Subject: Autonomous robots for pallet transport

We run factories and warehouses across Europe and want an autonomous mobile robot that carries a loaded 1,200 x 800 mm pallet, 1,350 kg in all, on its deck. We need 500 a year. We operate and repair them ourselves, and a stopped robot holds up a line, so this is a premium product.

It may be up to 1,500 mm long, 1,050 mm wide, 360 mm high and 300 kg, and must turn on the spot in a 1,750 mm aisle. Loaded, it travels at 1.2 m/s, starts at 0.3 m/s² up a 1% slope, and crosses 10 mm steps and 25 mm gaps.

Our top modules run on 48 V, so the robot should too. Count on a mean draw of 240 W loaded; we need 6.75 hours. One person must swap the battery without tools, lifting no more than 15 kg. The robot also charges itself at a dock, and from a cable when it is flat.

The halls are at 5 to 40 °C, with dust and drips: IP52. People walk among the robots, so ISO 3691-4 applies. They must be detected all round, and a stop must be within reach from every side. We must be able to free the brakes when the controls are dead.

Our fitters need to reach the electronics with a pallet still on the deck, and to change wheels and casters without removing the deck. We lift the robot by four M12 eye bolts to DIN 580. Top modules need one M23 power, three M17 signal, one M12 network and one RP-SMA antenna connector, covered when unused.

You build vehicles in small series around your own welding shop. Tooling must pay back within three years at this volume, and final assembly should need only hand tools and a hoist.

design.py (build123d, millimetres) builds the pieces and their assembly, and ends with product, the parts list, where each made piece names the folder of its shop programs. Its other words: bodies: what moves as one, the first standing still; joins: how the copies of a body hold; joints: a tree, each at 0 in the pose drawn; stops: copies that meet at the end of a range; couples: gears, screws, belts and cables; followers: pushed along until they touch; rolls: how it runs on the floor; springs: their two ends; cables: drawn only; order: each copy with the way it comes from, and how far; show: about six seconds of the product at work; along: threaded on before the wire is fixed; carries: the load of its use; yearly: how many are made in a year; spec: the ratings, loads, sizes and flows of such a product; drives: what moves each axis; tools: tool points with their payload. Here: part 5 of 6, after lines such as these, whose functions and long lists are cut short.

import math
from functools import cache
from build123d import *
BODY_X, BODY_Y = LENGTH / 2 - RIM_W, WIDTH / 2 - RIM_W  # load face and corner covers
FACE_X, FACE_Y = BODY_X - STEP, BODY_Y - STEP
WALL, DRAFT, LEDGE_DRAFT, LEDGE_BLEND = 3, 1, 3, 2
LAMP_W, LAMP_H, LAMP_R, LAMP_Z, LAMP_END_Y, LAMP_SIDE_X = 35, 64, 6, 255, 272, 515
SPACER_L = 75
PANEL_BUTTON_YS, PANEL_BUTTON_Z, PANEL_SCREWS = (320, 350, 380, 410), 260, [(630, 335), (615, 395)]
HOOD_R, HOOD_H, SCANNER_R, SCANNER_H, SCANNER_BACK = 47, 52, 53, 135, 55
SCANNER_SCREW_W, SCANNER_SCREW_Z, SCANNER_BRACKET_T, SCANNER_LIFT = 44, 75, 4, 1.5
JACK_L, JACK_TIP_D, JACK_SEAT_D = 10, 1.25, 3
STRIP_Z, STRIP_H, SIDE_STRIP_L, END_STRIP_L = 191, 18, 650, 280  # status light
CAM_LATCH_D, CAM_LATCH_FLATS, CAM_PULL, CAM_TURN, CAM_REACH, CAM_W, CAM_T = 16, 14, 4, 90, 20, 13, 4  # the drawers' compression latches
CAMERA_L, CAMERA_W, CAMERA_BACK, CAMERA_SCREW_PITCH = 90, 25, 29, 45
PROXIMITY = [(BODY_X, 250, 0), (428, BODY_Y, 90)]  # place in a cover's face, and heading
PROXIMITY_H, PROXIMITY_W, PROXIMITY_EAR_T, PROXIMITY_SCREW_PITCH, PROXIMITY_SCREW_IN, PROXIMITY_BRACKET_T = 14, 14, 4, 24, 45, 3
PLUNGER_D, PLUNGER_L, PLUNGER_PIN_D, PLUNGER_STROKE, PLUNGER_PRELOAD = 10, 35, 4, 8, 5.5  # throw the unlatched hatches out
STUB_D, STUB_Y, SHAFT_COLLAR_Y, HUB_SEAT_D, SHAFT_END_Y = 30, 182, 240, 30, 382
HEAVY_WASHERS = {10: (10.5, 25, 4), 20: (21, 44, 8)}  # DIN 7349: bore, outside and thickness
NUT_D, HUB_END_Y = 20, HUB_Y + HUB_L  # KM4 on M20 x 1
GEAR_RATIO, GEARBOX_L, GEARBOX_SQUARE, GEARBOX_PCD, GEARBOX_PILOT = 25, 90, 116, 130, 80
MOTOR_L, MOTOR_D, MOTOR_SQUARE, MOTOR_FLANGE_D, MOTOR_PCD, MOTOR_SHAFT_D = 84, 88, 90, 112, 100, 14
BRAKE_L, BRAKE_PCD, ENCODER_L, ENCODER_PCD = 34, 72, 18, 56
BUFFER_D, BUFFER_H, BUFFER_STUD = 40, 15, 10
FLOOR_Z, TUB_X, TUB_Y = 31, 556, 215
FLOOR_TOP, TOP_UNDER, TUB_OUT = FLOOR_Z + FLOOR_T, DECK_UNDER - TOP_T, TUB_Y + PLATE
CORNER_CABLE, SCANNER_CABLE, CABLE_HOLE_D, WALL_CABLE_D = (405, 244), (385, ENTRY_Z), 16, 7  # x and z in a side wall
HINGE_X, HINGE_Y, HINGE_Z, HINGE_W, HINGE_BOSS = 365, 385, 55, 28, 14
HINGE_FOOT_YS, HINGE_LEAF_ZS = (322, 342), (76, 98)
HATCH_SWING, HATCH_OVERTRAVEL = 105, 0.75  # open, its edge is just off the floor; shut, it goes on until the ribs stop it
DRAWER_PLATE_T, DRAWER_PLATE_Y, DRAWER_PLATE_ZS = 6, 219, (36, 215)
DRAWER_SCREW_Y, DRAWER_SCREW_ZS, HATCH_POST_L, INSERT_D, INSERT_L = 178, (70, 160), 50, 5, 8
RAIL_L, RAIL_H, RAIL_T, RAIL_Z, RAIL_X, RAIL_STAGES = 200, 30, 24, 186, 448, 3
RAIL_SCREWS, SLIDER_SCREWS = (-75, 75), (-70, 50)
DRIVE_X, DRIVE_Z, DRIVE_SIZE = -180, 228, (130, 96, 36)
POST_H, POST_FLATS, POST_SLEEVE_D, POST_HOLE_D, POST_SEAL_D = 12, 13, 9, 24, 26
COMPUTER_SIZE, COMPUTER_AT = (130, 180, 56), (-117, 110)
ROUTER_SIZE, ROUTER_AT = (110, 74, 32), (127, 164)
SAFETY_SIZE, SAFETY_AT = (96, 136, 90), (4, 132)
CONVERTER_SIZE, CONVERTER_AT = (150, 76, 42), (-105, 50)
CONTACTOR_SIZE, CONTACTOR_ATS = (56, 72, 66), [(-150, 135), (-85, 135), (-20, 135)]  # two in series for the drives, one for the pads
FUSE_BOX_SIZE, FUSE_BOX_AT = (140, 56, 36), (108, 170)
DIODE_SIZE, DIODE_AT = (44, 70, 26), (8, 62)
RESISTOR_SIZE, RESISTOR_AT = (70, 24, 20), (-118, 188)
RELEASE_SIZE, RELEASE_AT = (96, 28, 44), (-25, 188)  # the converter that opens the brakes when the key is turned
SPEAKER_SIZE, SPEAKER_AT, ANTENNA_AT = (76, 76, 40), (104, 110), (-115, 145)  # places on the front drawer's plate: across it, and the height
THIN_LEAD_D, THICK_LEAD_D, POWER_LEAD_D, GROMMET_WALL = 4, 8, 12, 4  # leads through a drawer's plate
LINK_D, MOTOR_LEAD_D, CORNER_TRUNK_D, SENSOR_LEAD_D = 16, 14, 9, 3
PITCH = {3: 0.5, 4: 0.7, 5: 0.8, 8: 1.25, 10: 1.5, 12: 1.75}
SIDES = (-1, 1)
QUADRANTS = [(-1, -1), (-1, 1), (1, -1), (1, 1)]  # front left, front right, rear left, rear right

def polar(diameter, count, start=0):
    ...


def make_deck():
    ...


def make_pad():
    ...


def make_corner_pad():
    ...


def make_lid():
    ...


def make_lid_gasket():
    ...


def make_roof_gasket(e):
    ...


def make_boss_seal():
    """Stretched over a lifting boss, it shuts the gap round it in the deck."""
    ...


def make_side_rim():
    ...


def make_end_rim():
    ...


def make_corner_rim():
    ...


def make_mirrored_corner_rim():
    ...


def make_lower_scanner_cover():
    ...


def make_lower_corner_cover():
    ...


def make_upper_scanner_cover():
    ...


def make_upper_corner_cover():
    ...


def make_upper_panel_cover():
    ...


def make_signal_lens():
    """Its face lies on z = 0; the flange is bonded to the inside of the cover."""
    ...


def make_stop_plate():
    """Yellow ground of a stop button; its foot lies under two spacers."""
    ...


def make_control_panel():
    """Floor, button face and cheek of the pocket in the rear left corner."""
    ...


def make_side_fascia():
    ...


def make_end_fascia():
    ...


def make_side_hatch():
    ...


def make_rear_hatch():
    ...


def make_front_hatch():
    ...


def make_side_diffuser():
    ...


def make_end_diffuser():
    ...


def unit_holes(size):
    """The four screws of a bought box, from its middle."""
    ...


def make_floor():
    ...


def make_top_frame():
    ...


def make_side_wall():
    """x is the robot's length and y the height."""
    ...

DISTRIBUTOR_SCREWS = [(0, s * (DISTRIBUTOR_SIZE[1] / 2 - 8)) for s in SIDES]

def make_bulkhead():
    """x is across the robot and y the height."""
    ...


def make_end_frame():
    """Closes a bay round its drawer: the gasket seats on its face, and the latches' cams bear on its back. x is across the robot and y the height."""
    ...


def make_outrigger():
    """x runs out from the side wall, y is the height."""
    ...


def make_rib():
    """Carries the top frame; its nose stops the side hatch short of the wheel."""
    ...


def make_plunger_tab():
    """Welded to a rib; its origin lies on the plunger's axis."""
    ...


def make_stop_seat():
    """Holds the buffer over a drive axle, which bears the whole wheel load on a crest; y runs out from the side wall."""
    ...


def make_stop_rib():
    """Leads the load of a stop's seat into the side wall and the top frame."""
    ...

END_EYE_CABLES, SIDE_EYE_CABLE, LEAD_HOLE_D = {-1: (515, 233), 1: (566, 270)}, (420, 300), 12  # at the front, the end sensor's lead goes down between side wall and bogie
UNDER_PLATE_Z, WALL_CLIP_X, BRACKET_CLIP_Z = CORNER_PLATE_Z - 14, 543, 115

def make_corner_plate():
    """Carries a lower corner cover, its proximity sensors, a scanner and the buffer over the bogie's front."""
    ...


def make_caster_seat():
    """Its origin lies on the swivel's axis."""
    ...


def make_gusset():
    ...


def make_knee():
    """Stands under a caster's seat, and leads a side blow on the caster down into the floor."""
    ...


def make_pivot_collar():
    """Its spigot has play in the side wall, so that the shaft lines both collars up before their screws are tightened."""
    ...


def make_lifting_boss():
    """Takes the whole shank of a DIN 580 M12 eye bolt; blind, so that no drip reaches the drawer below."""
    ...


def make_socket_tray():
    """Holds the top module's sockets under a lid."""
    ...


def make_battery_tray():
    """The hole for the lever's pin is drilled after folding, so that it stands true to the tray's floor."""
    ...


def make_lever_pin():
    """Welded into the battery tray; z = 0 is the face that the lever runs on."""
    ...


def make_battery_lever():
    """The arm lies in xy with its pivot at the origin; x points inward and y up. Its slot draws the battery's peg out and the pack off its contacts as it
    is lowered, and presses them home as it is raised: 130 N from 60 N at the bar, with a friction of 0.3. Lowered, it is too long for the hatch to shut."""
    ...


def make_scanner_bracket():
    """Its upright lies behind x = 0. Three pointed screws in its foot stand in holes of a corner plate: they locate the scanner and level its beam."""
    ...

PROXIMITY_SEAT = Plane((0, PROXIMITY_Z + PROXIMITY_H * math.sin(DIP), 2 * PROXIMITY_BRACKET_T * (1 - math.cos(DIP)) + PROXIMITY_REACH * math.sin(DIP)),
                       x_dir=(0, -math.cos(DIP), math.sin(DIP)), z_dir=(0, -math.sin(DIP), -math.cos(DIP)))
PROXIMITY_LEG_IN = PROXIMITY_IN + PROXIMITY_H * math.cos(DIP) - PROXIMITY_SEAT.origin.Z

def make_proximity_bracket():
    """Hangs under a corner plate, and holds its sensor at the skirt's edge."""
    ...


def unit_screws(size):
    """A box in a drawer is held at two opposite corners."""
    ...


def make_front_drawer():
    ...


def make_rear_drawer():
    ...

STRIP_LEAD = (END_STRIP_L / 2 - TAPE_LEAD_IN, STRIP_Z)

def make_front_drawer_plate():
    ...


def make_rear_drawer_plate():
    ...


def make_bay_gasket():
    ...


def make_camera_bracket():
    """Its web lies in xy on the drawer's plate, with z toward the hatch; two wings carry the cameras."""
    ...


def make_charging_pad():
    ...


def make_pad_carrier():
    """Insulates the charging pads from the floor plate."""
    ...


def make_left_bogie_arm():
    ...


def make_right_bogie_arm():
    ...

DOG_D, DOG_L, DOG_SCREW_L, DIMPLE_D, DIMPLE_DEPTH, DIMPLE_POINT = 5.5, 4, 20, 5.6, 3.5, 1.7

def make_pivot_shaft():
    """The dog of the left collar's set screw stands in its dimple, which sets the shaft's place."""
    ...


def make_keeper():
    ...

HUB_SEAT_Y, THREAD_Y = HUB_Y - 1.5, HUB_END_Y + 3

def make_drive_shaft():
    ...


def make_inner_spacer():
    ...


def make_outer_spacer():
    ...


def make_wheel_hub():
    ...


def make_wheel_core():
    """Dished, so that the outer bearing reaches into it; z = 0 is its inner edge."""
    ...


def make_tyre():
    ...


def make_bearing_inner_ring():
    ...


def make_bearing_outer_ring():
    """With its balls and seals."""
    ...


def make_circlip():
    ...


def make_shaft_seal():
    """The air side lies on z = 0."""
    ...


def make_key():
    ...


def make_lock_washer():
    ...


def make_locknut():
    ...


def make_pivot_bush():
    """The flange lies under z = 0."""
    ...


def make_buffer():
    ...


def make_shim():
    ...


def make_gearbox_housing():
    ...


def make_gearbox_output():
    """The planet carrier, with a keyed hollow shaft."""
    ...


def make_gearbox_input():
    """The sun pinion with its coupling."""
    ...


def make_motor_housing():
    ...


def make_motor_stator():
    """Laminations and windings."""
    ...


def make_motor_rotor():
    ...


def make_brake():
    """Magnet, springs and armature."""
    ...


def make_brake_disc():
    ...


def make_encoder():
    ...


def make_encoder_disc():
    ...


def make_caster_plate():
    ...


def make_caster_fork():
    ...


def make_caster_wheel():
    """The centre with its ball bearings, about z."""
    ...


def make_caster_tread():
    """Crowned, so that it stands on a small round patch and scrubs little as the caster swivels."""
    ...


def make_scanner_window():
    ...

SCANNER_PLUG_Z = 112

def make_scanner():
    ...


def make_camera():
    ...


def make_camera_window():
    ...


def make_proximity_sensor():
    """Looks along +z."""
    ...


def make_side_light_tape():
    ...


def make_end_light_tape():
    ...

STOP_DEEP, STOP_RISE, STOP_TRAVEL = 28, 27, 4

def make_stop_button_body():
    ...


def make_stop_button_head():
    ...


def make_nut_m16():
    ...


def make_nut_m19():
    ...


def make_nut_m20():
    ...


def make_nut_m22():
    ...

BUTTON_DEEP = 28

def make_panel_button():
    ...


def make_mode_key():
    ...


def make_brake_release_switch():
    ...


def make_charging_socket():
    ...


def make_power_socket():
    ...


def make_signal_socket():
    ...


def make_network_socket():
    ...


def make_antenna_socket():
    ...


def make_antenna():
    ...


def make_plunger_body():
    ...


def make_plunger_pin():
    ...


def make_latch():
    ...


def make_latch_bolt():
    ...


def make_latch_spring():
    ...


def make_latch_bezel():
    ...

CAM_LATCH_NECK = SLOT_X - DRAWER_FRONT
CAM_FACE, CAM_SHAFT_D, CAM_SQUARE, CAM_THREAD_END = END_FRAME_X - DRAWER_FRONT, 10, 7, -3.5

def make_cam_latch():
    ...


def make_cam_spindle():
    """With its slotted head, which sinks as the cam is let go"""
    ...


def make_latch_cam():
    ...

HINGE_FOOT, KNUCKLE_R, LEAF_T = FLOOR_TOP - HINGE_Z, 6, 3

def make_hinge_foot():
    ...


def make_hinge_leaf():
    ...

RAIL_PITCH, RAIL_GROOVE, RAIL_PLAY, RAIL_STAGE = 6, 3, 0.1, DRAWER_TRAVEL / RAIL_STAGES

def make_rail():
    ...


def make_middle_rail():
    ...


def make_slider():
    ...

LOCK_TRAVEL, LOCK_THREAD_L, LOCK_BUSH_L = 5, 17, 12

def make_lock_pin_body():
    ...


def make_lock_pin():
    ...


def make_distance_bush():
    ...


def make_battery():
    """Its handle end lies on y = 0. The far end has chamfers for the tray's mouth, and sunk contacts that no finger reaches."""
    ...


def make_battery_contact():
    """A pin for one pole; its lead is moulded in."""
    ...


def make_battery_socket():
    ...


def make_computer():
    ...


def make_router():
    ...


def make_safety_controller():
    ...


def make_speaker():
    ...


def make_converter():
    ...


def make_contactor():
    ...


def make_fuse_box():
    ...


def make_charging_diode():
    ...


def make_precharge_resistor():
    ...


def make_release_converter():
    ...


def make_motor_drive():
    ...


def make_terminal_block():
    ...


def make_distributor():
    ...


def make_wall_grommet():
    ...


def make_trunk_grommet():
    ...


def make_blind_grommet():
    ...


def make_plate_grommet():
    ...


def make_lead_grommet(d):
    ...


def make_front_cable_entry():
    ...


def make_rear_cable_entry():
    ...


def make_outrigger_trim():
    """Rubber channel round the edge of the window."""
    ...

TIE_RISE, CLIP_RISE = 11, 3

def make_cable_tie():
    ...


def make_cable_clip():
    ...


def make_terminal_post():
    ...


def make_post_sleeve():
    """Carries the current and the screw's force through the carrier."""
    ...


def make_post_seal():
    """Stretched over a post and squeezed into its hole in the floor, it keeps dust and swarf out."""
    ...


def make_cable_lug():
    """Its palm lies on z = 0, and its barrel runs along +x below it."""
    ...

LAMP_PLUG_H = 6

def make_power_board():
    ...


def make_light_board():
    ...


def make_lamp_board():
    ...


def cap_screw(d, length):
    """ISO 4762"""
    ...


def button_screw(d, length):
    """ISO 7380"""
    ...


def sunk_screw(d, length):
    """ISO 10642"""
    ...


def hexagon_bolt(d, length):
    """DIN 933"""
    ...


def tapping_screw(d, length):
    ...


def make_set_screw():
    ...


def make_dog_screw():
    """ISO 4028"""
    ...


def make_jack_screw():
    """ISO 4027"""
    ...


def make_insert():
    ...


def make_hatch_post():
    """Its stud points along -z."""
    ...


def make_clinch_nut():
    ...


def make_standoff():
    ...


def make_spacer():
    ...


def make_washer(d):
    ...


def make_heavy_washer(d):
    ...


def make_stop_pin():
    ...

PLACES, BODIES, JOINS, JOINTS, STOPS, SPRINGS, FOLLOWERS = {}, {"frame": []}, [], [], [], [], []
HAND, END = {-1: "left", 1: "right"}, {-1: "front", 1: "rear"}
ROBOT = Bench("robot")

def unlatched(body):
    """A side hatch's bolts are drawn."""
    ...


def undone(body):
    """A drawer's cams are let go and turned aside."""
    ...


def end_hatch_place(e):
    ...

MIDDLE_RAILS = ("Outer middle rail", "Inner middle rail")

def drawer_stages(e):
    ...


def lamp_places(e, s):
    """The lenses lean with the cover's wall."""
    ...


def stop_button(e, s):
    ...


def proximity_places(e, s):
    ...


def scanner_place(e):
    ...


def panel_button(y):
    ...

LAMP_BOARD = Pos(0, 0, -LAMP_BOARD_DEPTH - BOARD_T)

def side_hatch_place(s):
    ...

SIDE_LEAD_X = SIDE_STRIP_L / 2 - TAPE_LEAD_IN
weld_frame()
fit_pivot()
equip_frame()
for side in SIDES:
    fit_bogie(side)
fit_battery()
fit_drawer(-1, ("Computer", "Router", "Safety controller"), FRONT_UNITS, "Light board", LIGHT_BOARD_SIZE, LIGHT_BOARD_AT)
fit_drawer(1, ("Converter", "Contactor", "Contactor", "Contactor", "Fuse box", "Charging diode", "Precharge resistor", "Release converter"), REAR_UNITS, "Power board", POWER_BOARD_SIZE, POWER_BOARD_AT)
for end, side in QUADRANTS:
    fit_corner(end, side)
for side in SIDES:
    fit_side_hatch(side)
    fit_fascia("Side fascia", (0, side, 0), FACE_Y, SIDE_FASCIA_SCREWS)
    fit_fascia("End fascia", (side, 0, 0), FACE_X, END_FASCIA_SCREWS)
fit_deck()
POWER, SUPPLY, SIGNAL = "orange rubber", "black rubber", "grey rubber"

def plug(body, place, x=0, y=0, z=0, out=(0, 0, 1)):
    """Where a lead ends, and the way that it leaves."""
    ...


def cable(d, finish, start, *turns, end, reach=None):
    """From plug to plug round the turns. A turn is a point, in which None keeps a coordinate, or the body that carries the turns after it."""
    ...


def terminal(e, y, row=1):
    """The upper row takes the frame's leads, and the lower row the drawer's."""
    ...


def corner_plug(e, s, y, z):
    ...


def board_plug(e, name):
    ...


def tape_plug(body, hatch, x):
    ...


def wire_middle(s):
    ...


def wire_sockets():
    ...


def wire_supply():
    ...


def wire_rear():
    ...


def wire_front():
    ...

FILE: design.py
def wire_corner(e, s):
    side = lambda x, y, z: (x and e * x, y and s * y, z)
    cable(CORNER_TRUNK_D, SUPPLY, terminal(e, s * 80), side(480, None, None), side(440, None, 286), side(CORNER_CABLE[0], 130, None), side(None, 185, CORNER_CABLE[1]), end=corner_plug(e, s, -9, 7), reach=31)
    end_lamp, side_lamp = (plug("frame", place * LAMP_BOARD, z=-LAMP_PLUG_H, out=(0, 0, -1)) for place in lamp_places(e, s))
    cable(3, SUPPLY, corner_plug(e, s, 9, 21), side(422, None, None), side(None, 312, None), side(492, None, None), side(None, LAMP_END_Y, None), end=end_lamp, reach=60)
    cable(3, SUPPLY, corner_plug(e, s, 9, 7), side(422, None, None), side(None, 334, None), side(504, None, None), side(None, 372, None), end=side_lamp, reach=18)
    button = plug("frame", stop_button(e, s), z=-STOP_DEEP, out=(0, 0, -1))
    cable(4, "yellow rubber", corner_plug(e, s, 9, -7), side(420, None, None), side(None, 335, None), end=button, reach=26)
    end_eye, side_eye = (plug("frame", place * PROXIMITY_SEAT.location, 0, k * PROXIMITY_W / 2, PROXIMITY_H / 2, (0, k, 0)) for place, k in zip(proximity_places(e, s), (e * s, e * s)))
    beside, leg = (end_eye[1].X - e * 6, end_eye[1].Y + s * 12), BODY_X - PROXIMITY_LEG_IN - PROXIMITY_BRACKET_T - CLIP_RISE
    round_bogie = [side(WALL_CLIP_X - 12, TUB_OUT + CLIP_RISE, None), side(TUB_X, None, None), side(leg - 4, 230, None),  # clipped beside the bogie and before its nose
                   side(leg, PROXIMITY[0][1], BRACKET_CLIP_Z + 18), (None, None, BRACKET_CLIP_Z - 14), (*beside, 80)]
    cable(SENSOR_LEAD_D, SIGNAL, corner_plug(e, s, 9, -21), side(422, None, None), side(None, 320, None), side(485, None, None), side(*END_EYE_CABLES[e], 200), (None, None, UNDER_PLATE_Z),
          *(round_bogie if e < 0 else [(*beside, None)]), end=end_eye, reach=12)
    cable(SENSOR_LEAD_D, SIGNAL, corner_plug(e, s, -9, -21), side(412, None, None), side(*SIDE_EYE_CABLE, None), (None, None, UNDER_PLATE_Z), (side_eye[1].X - e * 12, side_eye[1].Y - s * 6, None), end=side_eye, reach=12)
    if e * s > 0:
        cable(5, SUPPLY, corner_plug(e, s, -9, 21), side(410, None, None), side(None, 324, None), side(482, None, None),
              end=plug("frame", scanner_place(e), -SCANNER_BACK - 16, 9, SCANNER_PLUG_Z, (-1, 0, 0)), reach=20)
    if e > s:
        backs = [[plug("frame", panel_button(y), 0, z, -BUTTON_DEEP, (0, 0, -1)) for z in (-4, 4)] for y in PANEL_BUTTON_YS]
        cable(4, SIGNAL, corner_plug(e, s, -9, 21), side(412, None, None), side(None, PANEL_BUTTON_YS[0], None), end=backs[0][0], reach=40)
        for (_, start), (end, _) in zip(backs, backs[1:]):
            cable(3, SIGNAL, start, (start[1].X - 14, None, None), end=end, reach=14)


def wire_strips(s):
    """A side hatch's lead passes close to its hinge."""
    body = f"{HAND[s]} hatch"
    end = tape_plug(body, side_hatch_place(s), s * SIDE_LEAD_X)
    cable(THIN_LEAD_D, SUPPLY, corner_plug(-1, s, -9, -7), (-380, None, None), (-SIDE_LEAD_X, s * 318, None), (None, None, 66), (None, s * 350, None),
          body, (None, s * (FACE_Y - WALL - CLIP_RISE), 84), (None, None, 145), (None, end[1].Y - s * 15, 160), end=end, reach=15)
    end = tape_plug(f"{END[s]} drawer", end_hatch_place(s), STRIP_LEAD[0])
    cable(THIN_LEAD_D, SUPPLY, board_plug(s, "strip"), (None, None, 165), end=end, reach=55)


wire_supply()
wire_sockets()
wire_front()
wire_rear()
for side in SIDES:
    wire_middle(side)
    wire_strips(side)
for end, side in QUADRANTS:
    wire_corner(end, side)


# ---------------------------------------------------------------- Pieces

def made(material, finish, *names):
    return {name: {"folder": name.lower().replace(" ", "_"), "material": material, "finish": finish} for name in names}


def bought(sold_as, material, finish, grams, threads=()):
    return {"bought": sold_as, "material": material, "finish": finish, "grams": grams, **({"threads": list(threads)} if threads else {})}


def thread(d, start, end, pitch=None, male=False):
    return {"male": male, "d": d, "pitch": pitch or PITCH[d], "from": list(start), "to": list(end)}


def tapped(d, points, start, end):
    return [thread(d, (x, y, start), (x, y, end)) for x, y in points]


def panel_thread(d, pitch=1):
    return [thread(d, (0, 0, -12), (0, 0, 0), pitch, male=True)]


def box_unit(sold_as, material, finish, grams, size):
    return bought(sold_as, material, finish, grams, tapped(4, unit_screws(size), 0, 10))


BLACK, BLACK_PAINT, STEEL = "#232425 plastic", "#252627 paint", "structural steel S355"
GEARBOX = "planetary gearbox 115, two stages 25:1, 150 N m, hollow shaft 30"
MOTOR = "brushless servo motor 48 V 750 W, 2.4 N m, wound for 3500 rpm, with Hall sensors and thermistor"
BRAKE = "spring-applied brake 4 N m, 24 V 20 W, bore 14, with varistor"
ENCODER = "safety encoder, 4096 pulses, two channels, 24 V, bore 8"
CASTER = "heavy-duty swivel caster, plate 135 x 110, offset 32, independent twin wheels 100 x 32, crowned polyurethane, 500 kg"
BEARING = "ball bearing 6207-2RS, 35 x 72 x 17"
SCANNER = "safety laser scanner 275 degrees, PL d, 24 V 7 W"
CAMERA = "stereo depth camera 90 x 25 x 25, IP65, USB 5 V 2 W"
STOP_BUTTON = "emergency stop switch for a 16 mm hole, 30 mm mushroom head, twist release, 2 NC, 24 V"
LATCH = "push-button latch 22 mm with sprung bolt, travel 10"
CAM_LATCH = "sealed compression latch M16 with slotted head, grip 10, pull-up 4, 300 N, locks past centre, IP65"
D_PROFILE = "self-adhesive hollow D-profile 8 x 6 of closed-cell EPDM foam, 0.1 N/mm"
HINGE = "concealed flap hinge with a stop at 105 degrees"
RAIL = "over-extension telescopic rail 30 x 24 x 200, four members, travel 300 with end stops, 30 kg a pair"
PLUNGER = "long-stroke spring plunger M10x35, stroke 8, 6 to 16 N, with thread lock"
BATTERY_CONNECTOR = "sealed blind-mate battery socket 60 V 80 A, with guide pins and a plug for the BMS bus"
LOCK_PIN = "index plunger M10x1, pin 5, travel 5, no rest position"

PIECES = {
    **made("aluminium 6061-T6", "#333435 paint", "Deck"),
    **made("rubber NBR", "#262627 rubber", "Pad", "Corner pad"),
    **made("aluminium 5052-H32", "#333435 paint", "Lid"),
    **made("foam", "black foam", "Lid gasket"),
    **made("PC-ABS", BLACK, "Side rim", "End rim", "Corner rim", "Mirrored corner rim", "Lower scanner cover", "Lower corner cover",
           "Upper scanner cover", "Upper corner cover", "Upper panel cover", "Side hatch", "Front hatch", "Rear hatch"),
    **made("PC", "#ffffff plastic", "Signal lens"),
    **made("PC", "#12b4e6 plastic", "Side diffuser", "End diffuser"),  # opal, and blue only when lit
    **made(STEEL, "#f5b21a paint", "Stop plate"),
    **made("aluminium 5052-H32", "#9a9c9e paint", "Control panel"),
    **made("aluminium 5052-H32", BLACK_PAINT, "Side fascia", "End fascia"),
    **made("aluminium 5052-H32", "aluminium", "Front drawer", "Rear drawer", "Front drawer plate", "Rear drawer plate", "Camera bracket"),
    **made(STEEL, BLACK_PAINT, "Floor", "Top frame", "Side wall", "Bulkhead", "End frame", "Outrigger", "Rib", "Plunger tab", "Stop seat", "Stop rib",
           "Corner plate", "Caster seat", "Gusset", "Knee", "Lifting boss", "Lever pin"),
    **made("mild steel S235", BLACK_PAINT, "Socket tray", "Battery tray", "Scanner bracket", "Proximity bracket"),
    **made("mild steel S235", "zinc steel", "Battery lever", "Keeper"),
    **made(STEEL, "bright steel", "Inner spacer", "Outer spacer"),
    **made("copper", "tin", "Charging pad"),
    **made("acetal (POM)", "black plastic", "Pad carrier"),
    **made("ductile iron", BLACK_PAINT, "Left bogie arm", "Right bogie arm"),
    **made("hardened shaft steel", "bright steel", "Pivot shaft"),
    **made("steel C45", "blackened steel", "Wheel hub", "Pivot collar"),
    **made("alloy steel 42CrMo4", "bright steel", "Drive shaft"),
    **made("aluminium 6061-T6", "aluminium", "Wheel core"),
    **made("FR4", "green", "Power board", "Light board"),
    **made("FR4", "white", "Lamp board"),

    "Tyre": bought("tyre 200 x 60 x 164 for bonding, polyurethane 92 Shore A, 900 kg", "polyurethane", "#0b8a4c plastic", 720),
    "Gearbox housing": bought(GEARBOX, "steel", "blackened steel", 2700, tapped(5, polar(MOTOR_PCD, 4, 45), -GEARBOX_L, 10 - GEARBOX_L)),
    "Gearbox output": bought(GEARBOX, "steel", "bright steel", 1700),
    "Gearbox input": bought(GEARBOX, "steel", "bright steel", 170),
    "Motor housing": bought(MOTOR, "aluminium", "black paint", 620, tapped(4, polar(BRAKE_PCD, 3, 30), -MOTOR_L, 8 - MOTOR_L)),
    "Motor stator": bought(MOTOR, "electrical steel and copper", "copper", 1300),
    "Motor rotor": bought(MOTOR, "steel", "bright steel", 1000),
    "Brake": bought(BRAKE, "steel", "zinc steel", 1100, tapped(3, polar(ENCODER_PCD, 2), -BRAKE_L, 8 - BRAKE_L)),
    "Brake disc": bought(BRAKE, "steel hub with linings", "black", 90),
    "Encoder": bought(ENCODER, "aluminium", "grey paint", 70),
    "Encoder disc": bought(ENCODER, "steel", "bright steel", 20),
    "Bearing inner ring": bought(BEARING, "bearing steel 100Cr6", "bright steel", 100),
    "Bearing outer ring": bought(BEARING, "bearing steel 100Cr6", "bright steel", 190),
    "Circlip": bought("bore circlip DIN 472 72 x 2.5, groove 75 x 2.65", "spring steel", "blackened spring steel", 20),
    "Shaft seal": bought("rotary shaft seal 45 x 62 x 8, type A, nbr", "rubber", "black rubber", 25),
    "Parallel key": bought("parallel key DIN6885 A 8 x 7 x 50, steel C45", "steel C45", "bright steel", 21),
    "Lock washer": bought("tab washer DIN 5406 MB4", "steel", "bright steel", 4),
    "Locknut": bought("slotted locknut DIN 981 KM4, M20x1", "steel", "bright steel", 19, [thread(NUT_D, (0, 0, 0), (0, 0, 6), 1)]),
    "Pivot bush": bought("flanged plain bush 40 x 44 x 26, bronze and PTFE on steel", "mild steel strip with sintered bronze and PTFE lining", "tin-plated steel", 62),
    "Shim ring": bought("shim ring DIN 988 40 x 50 x 1", "steel", "bright steel", 5.5),
    "Stop buffer": bought("stop buffer 40 x 15, polyurethane 90 Shore A, 15 kN, steel plate with stud M8x10", "polyurethane", "black rubber", 45, [thread(8, (0, 0, 0), (0, 0, -BUFFER_STUD), male=True)]),
    "Caster plate": bought(CASTER, "steel", "zinc steel", 1020),
    "Caster fork": bought(CASTER, "steel", "zinc steel", 900),
    "Caster wheel": bought(CASTER, "cast iron", "#b9b9b6 paint", 750),
    "Caster tread": bought(CASTER, "polyurethane", "#c98572 plastic", 105),

    "Safety laser scanner": bought(SCANNER, "aluminium", "black paint", 1050, [thread(5, (-SCANNER_BACK, s * SCANNER_SCREW_W / 2, SCANNER_SCREW_Z), (10 - SCANNER_BACK, s * SCANNER_SCREW_W / 2, SCANNER_SCREW_Z)) for s in SIDES]),
    "Scanner window": bought(SCANNER, "PC", "#08090a gloss paint", 100),
    "Camera": bought(CAMERA, "aluminium", "black paint", 68, tapped(3, [(0, s * CAMERA_SCREW_PITCH / 2) for s in SIDES], 0, 7)),
    "Camera window": bought(CAMERA, "glass", "#a9adb2 paint", 4),
    "Proximity sensor": bought("time-of-flight proximity sensor, 25 degrees, IP67, 24 V 0.3 W", "ABS", "black plastic", 8),
    "Stop button": bought(STOP_BUTTON, "PA6", "black plastic", 10, [thread(16, (0, 0, -9.5), (0, 0, -0.5), 1, male=True)]),
    "Stop button head": bought(STOP_BUTTON, "PA6", "#f0483a plastic", 6),
    "Panel button": bought("lit push button 19 mm, 24 V, 1 NO", "stainless steel 304", "stainless steel", 22, panel_thread(19)),
    "Power button": bought("momentary push button 19 mm, 60 V 1 A, 2 NO", "stainless steel 304", "stainless steel", 22, panel_thread(19)),
    "Mode key switch": bought("key switch 19 mm, three positions, 24 V", "stainless steel 304", "stainless steel", 35, panel_thread(19)),
    "Brake release switch": bought("key switch 22 mm, 2 NO and 2 positively opening NC, 60 V 4 A", "PA6", "black plastic", 30, panel_thread(22)),
    "Charging socket": bought("two-pole panel socket 22 mm with cap, 60 V 40 A", "PA6", "black plastic", 35, panel_thread(22)),
    "Power socket": bought("circular socket M23, 6 pins, 60 V 28 A", "brass", "nickel", 60, panel_thread(20)),
    "Signal socket": bought("circular socket M17, 17 pins, 24 V", "brass", "nickel", 35, panel_thread(16)),
    "Network socket": bought("Ethernet socket M12, X-coded", "brass", "nickel", 20, panel_thread(16)),
    "Antenna socket": bought("RP-SMA antenna socket in a 20 mm gland", "brass", "nickel", 20, panel_thread(20)),
    "Antenna": bought("dual-band puck antenna 44 mm for a 16 mm hole, IP67", "ABS", "black plastic", 30, panel_thread(16)),
    **{f"{kind} light tape": bought(f"potted RGB COB LED tape 10 x {long}, IP67, 24 V 9 W/m, with lead", "polyurethane", "white plastic", long / 25) for kind, long in (("Side", SIDE_STRIP_L), ("End", END_STRIP_L))},
    **{f"Panel nut M{d}": bought(f"panel nut M{d}x1", "brass", "nickel", d / 5, [thread(d, (0, 0, 0), (0, 0, high), 1)]) for d, high in ((16, 3), (19, 2.5), (20, 3), (22, 3))},
    "Latch": bought(LATCH, "zinc", "chrome", 55, [thread(22, (0, 0, -WALL), (0, 0, 2.4), 1, male=True)]),
    "Latch bolt": bought(LATCH, "zinc", "zinc steel", 9),
    "Latch spring": bought("compression spring 0.4 x 4 x 32, wire 0.4, outer 4, free length 32, 20 coils", "stainless spring steel 301", "stainless steel", 0.3),
    "Latch bezel": bought("front ring M22x1, 28 x 2.4", "zinc", "chrome", 3, [thread(22, (0, 0, 0), (0, 0, 2.4), 1)]),
    "Compression latch": bought(CAM_LATCH, "zinc", "chrome", 55, [thread(CAM_LATCH_D, (0, 0, CAM_THREAD_END), (0, 0, DRAWER_PLATE_T), 1, male=True),
                                                                 thread(22, (0, 0, CAM_LATCH_NECK - WALL), (0, 0, CAM_LATCH_NECK + 2.4), 1, male=True)]),
    "Latch spindle": bought(CAM_LATCH, "steel", "chrome", 26, tapped(4, [(0, 0)], CAM_FACE - CAM_T + 0.5, CAM_FACE + 6)),
    "Latch cam": bought(CAM_LATCH, "steel", "zinc steel", 8),
    "Hinge foot": bought(HINGE, "zinc", "black paint", 130, [thread(5, (y - HINGE_Y, HINGE_FOOT, 0), (y - HINGE_Y, HINGE_FOOT + 10, 0)) for y in HINGE_FOOT_YS]),
    "Hinge leaf": bought(HINGE, "zinc", "black paint", 25),
    "Rail": bought(RAIL, "steel", "zinc steel", 260, tapped(4, [(x, 0) for x in RAIL_SCREWS], 0, RAIL_PITCH)),
    **dict.fromkeys(MIDDLE_RAILS, bought(RAIL, "steel", "zinc steel", 190)),
    "Slider": bought(RAIL, "steel", "zinc steel", 170, tapped(4, [(x, 0) for x in SLIDER_SCREWS], RAIL_T, RAIL_T - 2 * RAIL_GROOVE + RAIL_PLAY)),
    "Plunger body": bought(PLUNGER, "steel", "blackened steel", 13, [thread(PLUNGER_D, (0, 0, 0), (0, 0, -PLUNGER_L), male=True)]),
    "Plunger pin": bought(PLUNGER, "steel", "bright steel", 2),
    "Lock pin body": bought(LOCK_PIN, "steel", "zinc steel", 10, [thread(10, (0, 0, -LOCK_THREAD_L), (0, 0, -1), 1, male=True)]),
    "Lock pin": bought(LOCK_PIN, "steel pin with a PA6 knob", "red plastic", 10),

    "Battery": bought("lithium NMC battery pack 47.7 V 43.5 Ah, with BMS on CAN, protection, thermistors and 80 A fuse", "aluminium", "grey paint", 14000),
    "Battery socket": bought(BATTERY_CONNECTOR, "PA6", "black plastic", 75),
    "Battery contact": bought(BATTERY_CONNECTOR, "copper", "silver", 22),
    "Computer": box_unit("fanless industrial computer, 24 V 35 W", "aluminium", "black paint", 1500, COMPUTER_SIZE),
    "Router": box_unit("dual-band router with Ethernet switch, 24 V 6 W", "ABS", "white plastic", 220, ROUTER_SIZE),
    "Safety controller": box_unit("safety controller with speed monitor, PL e, 24 V 8 W", "PC", "yellow plastic", 650, SAFETY_SIZE),

    "Speaker": box_unit("boxed speaker with amplifier and sealed cone, IP65, USB 5 V 3 W", "ABS", "black plastic", 180, SPEAKER_SIZE),
    "Converter": box_unit("DC converter 36-72 V to 24 V, 300 W, with remote on input", "aluminium", "aluminium", 650, CONVERTER_SIZE),
    "Contactor": box_unit("DC contactor 48 V 100 A with mirror contact, coil 24 V 4 W with suppressor", "PA6", "grey plastic", 420, CONTACTOR_SIZE),
    "Fuse box": box_unit("covered fuse box 58 V 100 A, two plus bars and a minus bar, six MIDI fuses", "PA6", "black plastic", 330, FUSE_BOX_SIZE),
    "Charging diode": box_unit("ideal diode module 80 V 50 A, with a through minus", "aluminium", "aluminium", 120, DIODE_SIZE),
    "Precharge resistor": box_unit("aluminium-clad resistor 47 ohm 50 W", "aluminium", "aluminium", 60, RESISTOR_SIZE),
    "Release converter": box_unit("DC converter 36-72 V to 24 V, 60 W, short-circuit proof", "aluminium", "aluminium", 180, RELEASE_SIZE),
    "Motor drive": bought("servo drive 48 V, 25 A, 50 A peak, with safe torque off, IP65", "aluminium", "blue paint", 620, tapped(5, unit_holes(DRIVE_SIZE), 0, 10)),
    "Terminal strip": bought("feed-through and three-tier terminal blocks on a 200 mm DIN rail with M5 through holes, 0.14 to 16 mm2, with 2 A fuses, finger-safe", "PA6", "grey plastic", 380),
    "Distributor": bought("sensor distributor box, 8 keyed sockets, IP67, 24 V 4 A", "PA6", "grey plastic", 70, tapped(5, DISTRIBUTOR_SCREWS, 0, 10)),
    "Bay gasket": bought(f"{D_PROFILE}, 1200 long", "foam", "black foam", 17),
    **{f"{END[e].title()} roof gasket": bought(f"{D_PROFILE}, {long} long", "foam", "black foam", long / 70) for e, long in zip(SIDES, (1110, 980))},
    "Boss seal": bought("closed-cell EPDM foam washer 23 x 36 x 5", "foam", "black foam", 0.5),
    **{f"{END[e].title()} cable entry": bought("split cable entry strip for a 260 x 28 cut-out in 6 mm plate, IP54", "rubber", "black rubber", 60) for e in SIDES},
    **{f"{kind} grommet": bought(f"sealing grommet for a {d} mm cable and a 16 mm hole in 6 mm plate", "rubber", "black rubber", 2) for kind, d in (("Wall", WALL_CABLE_D), ("Trunk", CORNER_TRUNK_D))},
    "Blind grommet": bought("closed rubber grommet for a 16 mm hole in 6 mm plate", "rubber", "black rubber", 2),
    **{f"{size} lead grommet": bought(f"sealing grommet for a {d} mm cable and a {d + 2 * GROMMET_WALL} mm hole in {DRAWER_PLATE_T} mm plate", "rubber", "black rubber", 2)
       for size, d in (("Thin", THIN_LEAD_D), ("Thick", THICK_LEAD_D), ("Power", POWER_LEAD_D))},
    "Plate grommet": bought("open rubber grommet for a 12 mm hole in 6 mm plate", "rubber", "black rubber", 1),
    "Outrigger trim": bought("rubber edge trim for 6 mm plate, 215 long", "rubber", "black rubber", 5),
    "Cable tie": bought("self-adhesive mount 19 x 19 with cable tie 3.6 x 140", "PA6", "black plastic", 2),
    "Cable clip": bought("self-adhesive clip for a 3 to 4 mm cable", "PA6", "black plastic", 0.3),
    "Terminal post": bought("terminal post M4, hexagon 13 x 12, 50 A", "brass", "tin", 13, tapped(4, [(0, 0)], 0, POST_H)),
    "Post sleeve": bought("brass spacer 4.3 x 9 x 2", "brass", "tin", 0.8),
    "Post seal": bought("closed-cell EPDM foam washer 12 x 26 x 4", "foam", "black foam", 0.3),
    "Cable lug": bought("insulated cable lug 10 mm2 for M4", "copper", "tin", 4),

    "Spacer M4x75": bought("hexagon standoff M4 x 75, female-female, 8 across flats, steel", "steel", "zinc steel", 30, tapped(4, [(0, 0)], 0, 12) + tapped(4, [(0, 0)], SPACER_L, SPACER_L - 12)),
    "Washer M4": bought("large or penny washer ISO7093 M4, 12 x 1, zinc steel", "mild steel", "zinc steel", 0.8),
    "Washer M5": bought("large or penny washer ISO7093 M5, 15 x 1, zinc steel", "mild steel", "zinc steel", 1.2),
    "Hatch post": bought("hexagon standoff M4 x 50, male-female, 8 across flats, steel", "steel", "zinc steel", 21,
                         [thread(4, (0, 0, 0), (0, 0, -INSERT_L), male=True)] + tapped(4, [(0, 0)], HATCH_POST_L, HATCH_POST_L - 12)),
    "Hexagon bolt M10x30, thread lock": bought("hexagon bolt DIN 933 M10x30, grade 12.9, 17 across flats", "alloy steel 42CrMo4", "blackened steel", 29, [thread(10, (0, 0, 0), (0, 0, -30), male=True)]),
    "Dog screw M8x20, thread lock": bought("set screw with dog point ISO 4028 M8x20", "steel", "blackened steel", 5, [thread(8, (0, 0, 0), (0, 0, DOG_L - DOG_SCREW_L), male=True)]),
    "Jack screw M5x10, nylon patch": bought("set screw with cone point ISO 4027 M5x10", "steel", "blackened steel", 1, [thread(5, (0, 0, 0), (0, 0, (5 - JACK_TIP_D) / 2 - JACK_L), male=True)]),
    **{f"Heavy washer M{d}": bought(f"heavy washer DIN 7349 {bore} x {outside} x {t}, hardened", "steel C45", "blackened steel", grams) for (d, (bore, outside, t)), grams in zip(HEAVY_WASHERS.items(), (13, 74))},
    "Washer M8": {"bought": "ISO7089 M8"},
    "Insert M4x8": {"bought": "INSERT M4x8"},
    "Distance bush": bought("distance bush 10.2 x 14 x 12 for index plungers", "steel", "zinc steel", 7),
    "Stop pin": {"bought": "ISO2338 6x10"},
    "Clinch nut M4": {"bought": "CLINCH M4"},
    "Standoff M3x8": {"bought": "STANDOFF M3x8"},
}
STANDARDS = {"Cap screw": "ISO4762", "Button screw": "ISO7380", "Countersunk screw": "ISO10642", "Set screw": "ISO4026", "Tapping screw": "TAPPING"}
for screw in PLACES:
    kind, _, screw_size = screw.split(",")[0].rpartition(" ")
    if kind in STANDARDS:
        PIECES[screw] = {"bought": f"{STANDARDS[kind]} {screw_size}", "finish": "blackened steel"}
PIECES["Drive shaft"]["threads"] = [thread(NUT_D, (0, 0, THREAD_Y - STUB_Y), (0, 0, SHAFT_END_Y - STUB_Y), 1, male=True)]

if __name__ == "__main__":
    assembly = Compound(children=[
        *[place * make_side_wall() for place in PLACES["Side wall"]],  # Side wall
        *[place * make_bulkhead() for place in PLACES["Bulkhead"]],  # Bulkhead
        *[place * make_floor() for place in PLACES["Floor"]],  # Floor
        *[place * make_battery_tray() for place in PLACES["Battery tray"]],  # Battery tray
        *[place * make_clinch_nut() for place in PLACES["Clinch nut M4"]],  # Clinch nut M4
        *[place * make_lever_pin() for place in PLACES["Lever pin"]],  # Lever pin
        *[place * make_stop_pin() for place in PLACES["Stop pin"]],  # Stop pin
        *[place * make_end_frame() for place in PLACES["End frame"]],  # End frame
        *[place * make_stop_seat() for place in PLACES["Stop seat"]],  # Stop seat
        *[place * make_stop_rib() for place in PLACES["Stop rib"]],  # Stop rib
        *[place * make_corner_plate() for place in PLACES["Corner plate"]],  # Corner plate
        *[place * make_outrigger() for place in PLACES["Outrigger"]],  # Outrigger
        *[place * make_rib() for place in PLACES["Rib"]],  # Rib
        *[place * make_plunger_tab() for place in PLACES["Plunger tab"]],  # Plunger tab
        *[place * make_caster_seat() for place in PLACES["Caster seat"]],  # Caster seat
        *[place * make_gusset() for place in PLACES["Gusset"]],  # Gusset
        *[place * make_knee() for place in PLACES["Knee"]],  # Knee
        *[place * make_top_frame() for place in PLACES["Top frame"]],  # Top frame
        *[place * make_lifting_boss() for place in PLACES["Lifting boss"]],  # Lifting boss
        *[place * make_socket_tray() for place in PLACES["Socket tray"]],  # Socket tray
        *[place * make_pivot_collar() for place in PLACES["Pivot collar"]],  # Pivot collar
        *[place * make_pivot_shaft() for place in PLACES["Pivot shaft"]],  # Pivot shaft
        *[place * make_washer(8) for place in PLACES["Washer M8"]],  # Washer M8
        *[place * cap_screw(8, 20) for place in PLACES["Cap screw M8x20, thread lock"]],  # Cap screw M8x20, thread lock
        *[place * make_dog_screw() for place in PLACES["Dog screw M8x20, thread lock"]],  # Dog screw M8x20, thread lock
        *[place * make_set_screw() for place in PLACES["Set screw M8x12, thread lock"]],  # Set screw M8x12, thread lock
        *[place * make_buffer() for place in PLACES["Stop buffer"]],  # Stop buffer
        *[place * make_pad_carrier() for place in PLACES["Pad carrier"]],  # Pad carrier
        *[place * make_charging_pad() for place in PLACES["Charging pad"]],  # Charging pad
        *[place * make_post_sleeve() for place in PLACES["Post sleeve"]],  # Post sleeve
        *[place * make_terminal_post() for place in PLACES["Terminal post"]],  # Terminal post
        *[place * sunk_screw(4, 12) for place in PLACES["Countersunk screw M4x12"]],  # Countersunk screw M4x12
        *[place * make_post_seal() for place in PLACES["Post seal"]],  # Post seal
        *[place * make_cable_lug() for place in PLACES["Cable lug"]],  # Cable lug
        *[place * button_screw(4, 6) for place in PLACES["Button screw M4x6, nylon patch"]],  # Button screw M4x6, nylon patch
        *[place * make_power_socket() for place in PLACES["Power socket"]],  # Power socket
        *[place * make_nut_m20() for place in PLACES["Panel nut M20"]],  # Panel nut M20
        *[place * make_signal_socket() for place in PLACES["Signal socket"]],  # Signal socket
        *[place * make_nut_m16() for place in PLACES["Panel nut M16"]],  # Panel nut M16
        *[place * make_cable_tie() for place in PLACES["Cable tie"]],  # Cable tie
        *[place * make_motor_drive() for place in PLACES["Motor drive"]],  # Motor drive
        *[place * button_screw(5, 12) for place in PLACES["Button screw M5x12"]],  # Button screw M5x12
        *[place * make_antenna_socket() for place in PLACES["Antenna socket"]],  # Antenna socket
        *[place * make_network_socket() for place in PLACES["Network socket"]],  # Network socket
        *[place * make_front_cable_entry() for place in PLACES["Front cable entry"]],  # Front cable entry
        *[place * make_terminal_block() for place in PLACES["Terminal strip"]],  # Terminal strip
        *[place * button_screw(5, 35) for place in PLACES["Button screw M5x35, nylon patch"]],  # Button screw M5x35, nylon patch
        *[place * make_rear_cable_entry() for place in PLACES["Rear cable entry"]],  # Rear cable entry
        *[place * make_trunk_grommet() for place in PLACES["Trunk grommet"]],  # Trunk grommet
        *[place * make_wall_grommet() for place in PLACES["Wall grommet"]],  # Wall grommet
        *[place * make_plunger_body() for place in PLACES["Plunger body"]],  # Plunger body
        *[place * make_plunger_pin() for place in PLACES["Plunger pin"]],  # Plunger pin
        *[place * make_outrigger_trim() for place in PLACES["Outrigger trim"]],  # Outrigger trim
        *[place * make_plate_grommet() for place in PLACES["Plate grommet"]],  # Plate grommet
        *[place * make_distributor() for place in PLACES["Distributor"]],  # Distributor
        *[place * make_blind_grommet() for place in PLACES["Blind grommet"]],  # Blind grommet
        *[place * make_left_bogie_arm() for place in PLACES["Left bogie arm"]],  # Left bogie arm
        *[place * make_pivot_bush() for place in PLACES["Pivot bush"]],  # Pivot bush
        *[place * make_drive_shaft() for place in PLACES["Drive shaft"]],  # Drive shaft
        *[place * make_bearing_inner_ring() for place in PLACES["Bearing inner ring"]],  # Bearing inner ring
        *[place * make_bearing_outer_ring() for place in PLACES["Bearing outer ring"]],  # Bearing outer ring
        *[place * make_inner_spacer() for place in PLACES["Inner spacer"]],  # Inner spacer
        *[place * make_outer_spacer() for place in PLACES["Outer spacer"]],  # Outer spacer
        *[place * make_key() for place in PLACES["Parallel key"]],  # Parallel key
        *[place * make_circlip() for place in PLACES["Circlip"]],  # Circlip
        *[place * make_shaft_seal() for place in PLACES["Shaft seal"]],  # Shaft seal
        *[place * make_wheel_hub() for place in PLACES["Wheel hub"]],  # Wheel hub
        *[place * make_heavy_washer(20) for place in PLACES["Heavy washer M20"]],  # Heavy washer M20
        *[place * make_lock_washer() for place in PLACES["Lock washer"]],  # Lock washer
        *[place * make_locknut() for place in PLACES["Locknut"]],  # Locknut
        *[place * make_gearbox_housing() for place in PLACES["Gearbox housing"]],  # Gearbox housing
        *[place * make_gearbox_output() for place in PLACES["Gearbox output"]],  # Gearbox output
        *[place * make_gearbox_input() for place in PLACES["Gearbox input"]],  # Gearbox input
        *[place * make_motor_housing() for place in PLACES["Motor housing"]],  # Motor housing
        *[place * make_motor_stator() for place in PLACES["Motor stator"]],  # Motor stator
        *[place * make_motor_rotor() for place in PLACES["Motor rotor"]],  # Motor rotor
        *[place * cap_screw(5, 12) for place in PLACES["Cap screw M5x12, thread lock"]],  # Cap screw M5x12, thread lock
        *[place * make_brake() for place in PLACES["Brake"]],  # Brake
        *[place * make_brake_disc() for place in PLACES["Brake disc"]],  # Brake disc
        *[place * cap_screw(4, 40) for place in PLACES["Cap screw M4x40"]],  # Cap screw M4x40
        *[place * make_encoder() for place in PLACES["Encoder"]],  # Encoder
        *[place * make_encoder_disc() for place in PLACES["Encoder disc"]],  # Encoder disc
        *[place * cap_screw(3, 8) for place in PLACES["Cap screw M3x8, thread lock"]],  # Cap screw M3x8, thread lock
        *[place * make_caster_plate() for place in PLACES["Caster plate"]],  # Caster plate
        *[place * make_caster_fork() for place in PLACES["Caster fork"]],  # Caster fork
        *[place * make_caster_wheel() for place in PLACES["Caster wheel"]],  # Caster wheel
        *[place * make_caster_tread() for place in PLACES["Caster tread"]],  # Caster tread
        *[place * make_shim() for place in PLACES["Shim ring"]],  # Shim ring
        *[place * make_keeper() for place in PLACES["Keeper"]],  # Keeper
        *[place * hexagon_bolt(10, 30) for place in PLACES["Hexagon bolt M10x30, thread lock"]],  # Hexagon bolt M10x30, thread lock
        *[place * make_wheel_core() for place in PLACES["Wheel core"]],  # Wheel core
        *[place * make_tyre() for place in PLACES["Tyre"]],  # Tyre
        *[place * make_heavy_washer(10) for place in PLACES["Heavy washer M10"]],  # Heavy washer M10
        *[place * make_right_bogie_arm() for place in PLACES["Right bogie arm"]],  # Right bogie arm
        *[place * make_battery_socket() for place in PLACES["Battery socket"]],  # Battery socket
        *[place * make_battery_contact() for place in PLACES["Battery contact"]],  # Battery contact
        *[place * button_screw(4, 12) for place in PLACES["Button screw M4x12, nylon patch"]],  # Button screw M4x12, nylon patch
        *[place * make_battery() for place in PLACES["Battery"]],  # Battery
        *[place * make_battery_lever() for place in PLACES["Battery lever"]],  # Battery lever
        *[place * make_distance_bush() for place in PLACES["Distance bush"]],  # Distance bush
        *[place * make_lock_pin_body() for place in PLACES["Lock pin body"]],  # Lock pin body
        *[place * make_lock_pin() for place in PLACES["Lock pin"]],  # Lock pin
        *[place * make_washer(5) for place in PLACES["Washer M5"]],  # Washer M5
        *[place * button_screw(5, 8) for place in PLACES["Button screw M5x8, thread lock"]],  # Button screw M5x8, thread lock
        *[place * make_rail() for place in PLACES["Rail"]],  # Rail
        *[place * make_middle_rail() for place in PLACES["Outer middle rail"]],  # Outer middle rail
        *[place * make_middle_rail() for place in PLACES["Inner middle rail"]],  # Inner middle rail
        *[place * make_slider() for place in PLACES["Slider"]],  # Slider
        *[place * make_washer(4) for place in PLACES["Washer M4"]],  # Washer M4
        *[place * make_front_drawer() for place in PLACES["Front drawer"]],  # Front drawer
        *[place * make_standoff() for place in PLACES["Standoff M3x8"]],  # Standoff M3x8
        *[place * make_front_drawer_plate() for place in PLACES["Front drawer plate"]],  # Front drawer plate
        *[place * make_cam_latch() for place in PLACES["Compression latch"]],  # Compression latch
        *[place * make_cam_spindle() for place in PLACES["Latch spindle"]],  # Latch spindle
        *[place * make_latch_cam() for place in PLACES["Latch cam"]],  # Latch cam
        *[place * make_bay_gasket() for place in PLACES["Bay gasket"]],  # Bay gasket
        *[place * make_lead_grommet(THIN_LEAD_D) for place in PLACES["Thin lead grommet"]],  # Thin lead grommet
        *[place * make_speaker() for place in PLACES["Speaker"]],  # Speaker
        *[place * button_screw(4, 8) for place in PLACES["Button screw M4x8, nylon patch"]],  # Button screw M4x8, nylon patch
        *[place * make_antenna() for place in PLACES["Antenna"]],  # Antenna
        *[place * make_camera_bracket() for place in PLACES["Camera bracket"]],  # Camera bracket
        *[place * make_camera() for place in PLACES["Camera"]],  # Camera
        *[place * make_camera_window() for place in PLACES["Camera window"]],  # Camera window
        *[place * make_front_hatch() for place in PLACES["Front hatch"]],  # Front hatch
        *[place * make_end_diffuser() for place in PLACES["End diffuser"]],  # End diffuser
        *[place * make_end_light_tape() for place in PLACES["End light tape"]],  # End light tape
        *[place * make_latch() for place in PLACES["Latch"]],  # Latch
        *[place * make_latch_spring() for place in PLACES["Latch spring"]],  # Latch spring
        *[place * make_latch_bolt() for place in PLACES["Latch bolt"]],  # Latch bolt
        *[place * make_latch_bezel() for place in PLACES["Latch bezel"]],  # Latch bezel
        *[place * make_insert() for place in PLACES["Insert M4x8"]],  # Insert M4x8
        *[place * make_hatch_post() for place in PLACES["Hatch post"]],  # Hatch post
        *[place * button_screw(4, 16) for place in PLACES["Button screw M4x16, nylon patch"]],  # Button screw M4x16, nylon patch
        *[place * make_light_board() for place in PLACES["Light board"]],  # Light board
        *[place * make_computer() for place in PLACES["Computer"]],  # Computer
        *[place * make_router() for place in PLACES["Router"]],  # Router
        *[place * make_safety_controller() for place in PLACES["Safety controller"]],  # Safety controller
        *[place * make_rear_drawer() for place in PLACES["Rear drawer"]],  # Rear drawer
        *[place * make_rear_drawer_plate() for place in PLACES["Rear drawer plate"]],  # Rear drawer plate
        *[place * make_lead_grommet(POWER_LEAD_D) for place in PLACES["Power lead grommet"]],  # Power lead grommet
        *[place * make_lead_grommet(THICK_LEAD_D) for place in PLACES["Thick lead grommet"]],  # Thick lead grommet
        *[place * make_rear_hatch() for place in PLACES["Rear hatch"]],  # Rear hatch
        *[place * make_charging_socket() for place in PLACES["Charging socket"]],  # Charging socket
        *[place * make_nut_m22() for place in PLACES["Panel nut M22"]],  # Panel nut M22
        *[place * make_brake_release_switch() for place in PLACES["Brake release switch"]],  # Brake release switch
        *[place * make_power_board() for place in PLACES["Power board"]],  # Power board
        *[place * make_converter() for place in PLACES["Converter"]],  # Converter
        *[place * make_contactor() for place in PLACES["Contactor"]],  # Contactor
        *[place * make_fuse_box() for place in PLACES["Fuse box"]],  # Fuse box
        *[place * make_charging_diode() for place in PLACES["Charging diode"]],  # Charging diode
        *[place * make_precharge_resistor() for place in PLACES["Precharge resistor"]],  # Precharge resistor
        *[place * make_release_converter() for place in PLACES["Release converter"]],  # Release converter
        *[place * make_lower_scanner_cover() for place in PLACES["Lower scanner cover"]],  # Lower scanner cover
        *[place * button_screw(5, 10) for place in PLACES["Button screw M5x10, nylon patch"]],  # Button screw M5x10, nylon patch
        *[place * make_proximity_bracket() for place in PLACES["Proximity bracket"]],  # Proximity bracket
        *[place * make_proximity_sensor() for place in PLACES["Proximity sensor"]],  # Proximity sensor
        *[place * make_upper_scanner_cover() for place in PLACES["Upper scanner cover"]],  # Upper scanner cover
        *[place * make_signal_lens() for place in PLACES["Signal lens"]],  # Signal lens
        *[place * make_lamp_board() for place in PLACES["Lamp board"]],  # Lamp board
        *[place * tapping_screw(2.9, 9.5) for place in PLACES["Tapping screw 2.9x9.5"]],  # Tapping screw 2.9x9.5
        *[place * make_stop_plate() for place in PLACES["Stop plate"]],  # Stop plate
        *[place * make_stop_button_body() for place in PLACES["Stop button"]],  # Stop button
        *[place * make_stop_button_head() for place in PLACES["Stop button head"]],  # Stop button head
        *[place * make_spacer() for place in PLACES["Spacer M4x75"]],  # Spacer M4x75
        *[place * button_screw(4, 12) for place in PLACES["Button screw M4x12"]],  # Button screw M4x12
        *[place * sunk_screw(4, 16) for place in PLACES["Countersunk screw M4x16"]],  # Countersunk screw M4x16
        *[place * make_scanner_bracket() for place in PLACES["Scanner bracket"]],  # Scanner bracket
        *[place * make_jack_screw() for place in PLACES["Jack screw M5x10, nylon patch"]],  # Jack screw M5x10, nylon patch
        *[place * make_scanner() for place in PLACES["Safety laser scanner"]],  # Safety laser scanner
        *[place * make_scanner_window() for place in PLACES["Scanner window"]],  # Scanner window
        *[place * button_screw(5, 12) for place in PLACES["Button screw M5x12, nylon patch"]],  # Button screw M5x12, nylon patch
        *[place * make_lower_corner_cover() for place in PLACES["Lower corner cover"]],  # Lower corner cover
        *[place * make_upper_corner_cover() for place in PLACES["Upper corner cover"]],  # Upper corner cover
        *[place * make_upper_panel_cover() for place in PLACES["Upper panel cover"]],  # Upper panel cover
        *[place * make_control_panel() for place in PLACES["Control panel"]],  # Control panel
        *[place * make_mode_key() for place in PLACES["Mode key switch"]],  # Mode key switch
        *[place * make_nut_m19() for place in PLACES["Panel nut M19"]],  # Panel nut M19
        *[place * make_panel_button() for place in PLACES["Panel button"]],  # Panel button
        *[place * make_panel_button() for place in PLACES["Power button"]],  # Power button
        *[place * make_side_hatch() for place in PLACES["Side hatch"]],  # Side hatch
        *[place * make_side_diffuser() for place in PLACES["Side diffuser"]],  # Side diffuser
        *[place * make_side_light_tape() for place in PLACES["Side light tape"]],  # Side light tape
        *[place * make_cable_clip() for place in PLACES["Cable clip"]],  # Cable clip
        *[place * make_hinge_foot() for place in PLACES["Hinge foot"]],  # Hinge foot
        *[place * make_hinge_leaf() for place in PLACES["Hinge leaf"]],  # Hinge leaf
        *[place * tapping_screw(4.2, 13) for place in PLACES["Tapping screw 4.2x13"]],  # Tapping screw 4.2x13
        *[place * make_side_fascia() for place in PLACES["Side fascia"]],  # Side fascia
        *[place * make_end_fascia() for place in PLACES["End fascia"]],  # End fascia
        *[place * make_deck() for place in PLACES["Deck"]],  # Deck
        *[place * make_pad() for place in PLACES["Pad"]],  # Pad
        *[place * make_corner_pad() for place in PLACES["Corner pad"]],  # Corner pad
        *[place * make_corner_rim() for place in PLACES["Corner rim"]],  # Corner rim
        *[place * make_mirrored_corner_rim() for place in PLACES["Mirrored corner rim"]],  # Mirrored corner rim
        *[place * make_side_rim() for place in PLACES["Side rim"]],  # Side rim
        *[place * make_end_rim() for place in PLACES["End rim"]],  # End rim
        *[place * button_screw(4, 10) for place in PLACES["Button screw M4x10, nylon patch"]],  # Button screw M4x10, nylon patch
        *[place * make_roof_gasket(-1) for place in PLACES["Front roof gasket"]],  # Front roof gasket
        *[place * make_roof_gasket(1) for place in PLACES["Rear roof gasket"]],  # Rear roof gasket
        *[place * make_boss_seal() for place in PLACES["Boss seal"]],  # Boss seal
        *[place * cap_screw(8, 12) for place in PLACES["Cap screw M8x12, thread lock"]],  # Cap screw M8x12, thread lock
        *[place * make_lid_gasket() for place in PLACES["Lid gasket"]],  # Lid gasket
        *[place * make_lid() for place in PLACES["Lid"]],  # Lid
        *[place * sunk_screw(3, 8) for place in PLACES["Countersunk screw M3x8"]],  # Countersunk screw M3x8
    ])

SWIVELS = [f"{END[e]} {HAND[s]} caster" for e, s in QUADRANTS]
SERVICE_LATCHES = {**unlatched("left hatch"), **undone("front drawer")}
SERVICE = {"left hatch": HATCH_SWING, **dict.fromkeys(drawer_stages(-1), RAIL_STAGE)}
product = {
    "name": "Heavy-load autonomous mobile robot",
    "yearly": 500,
    "pieces": PIECES,
    "bodies": BODIES,
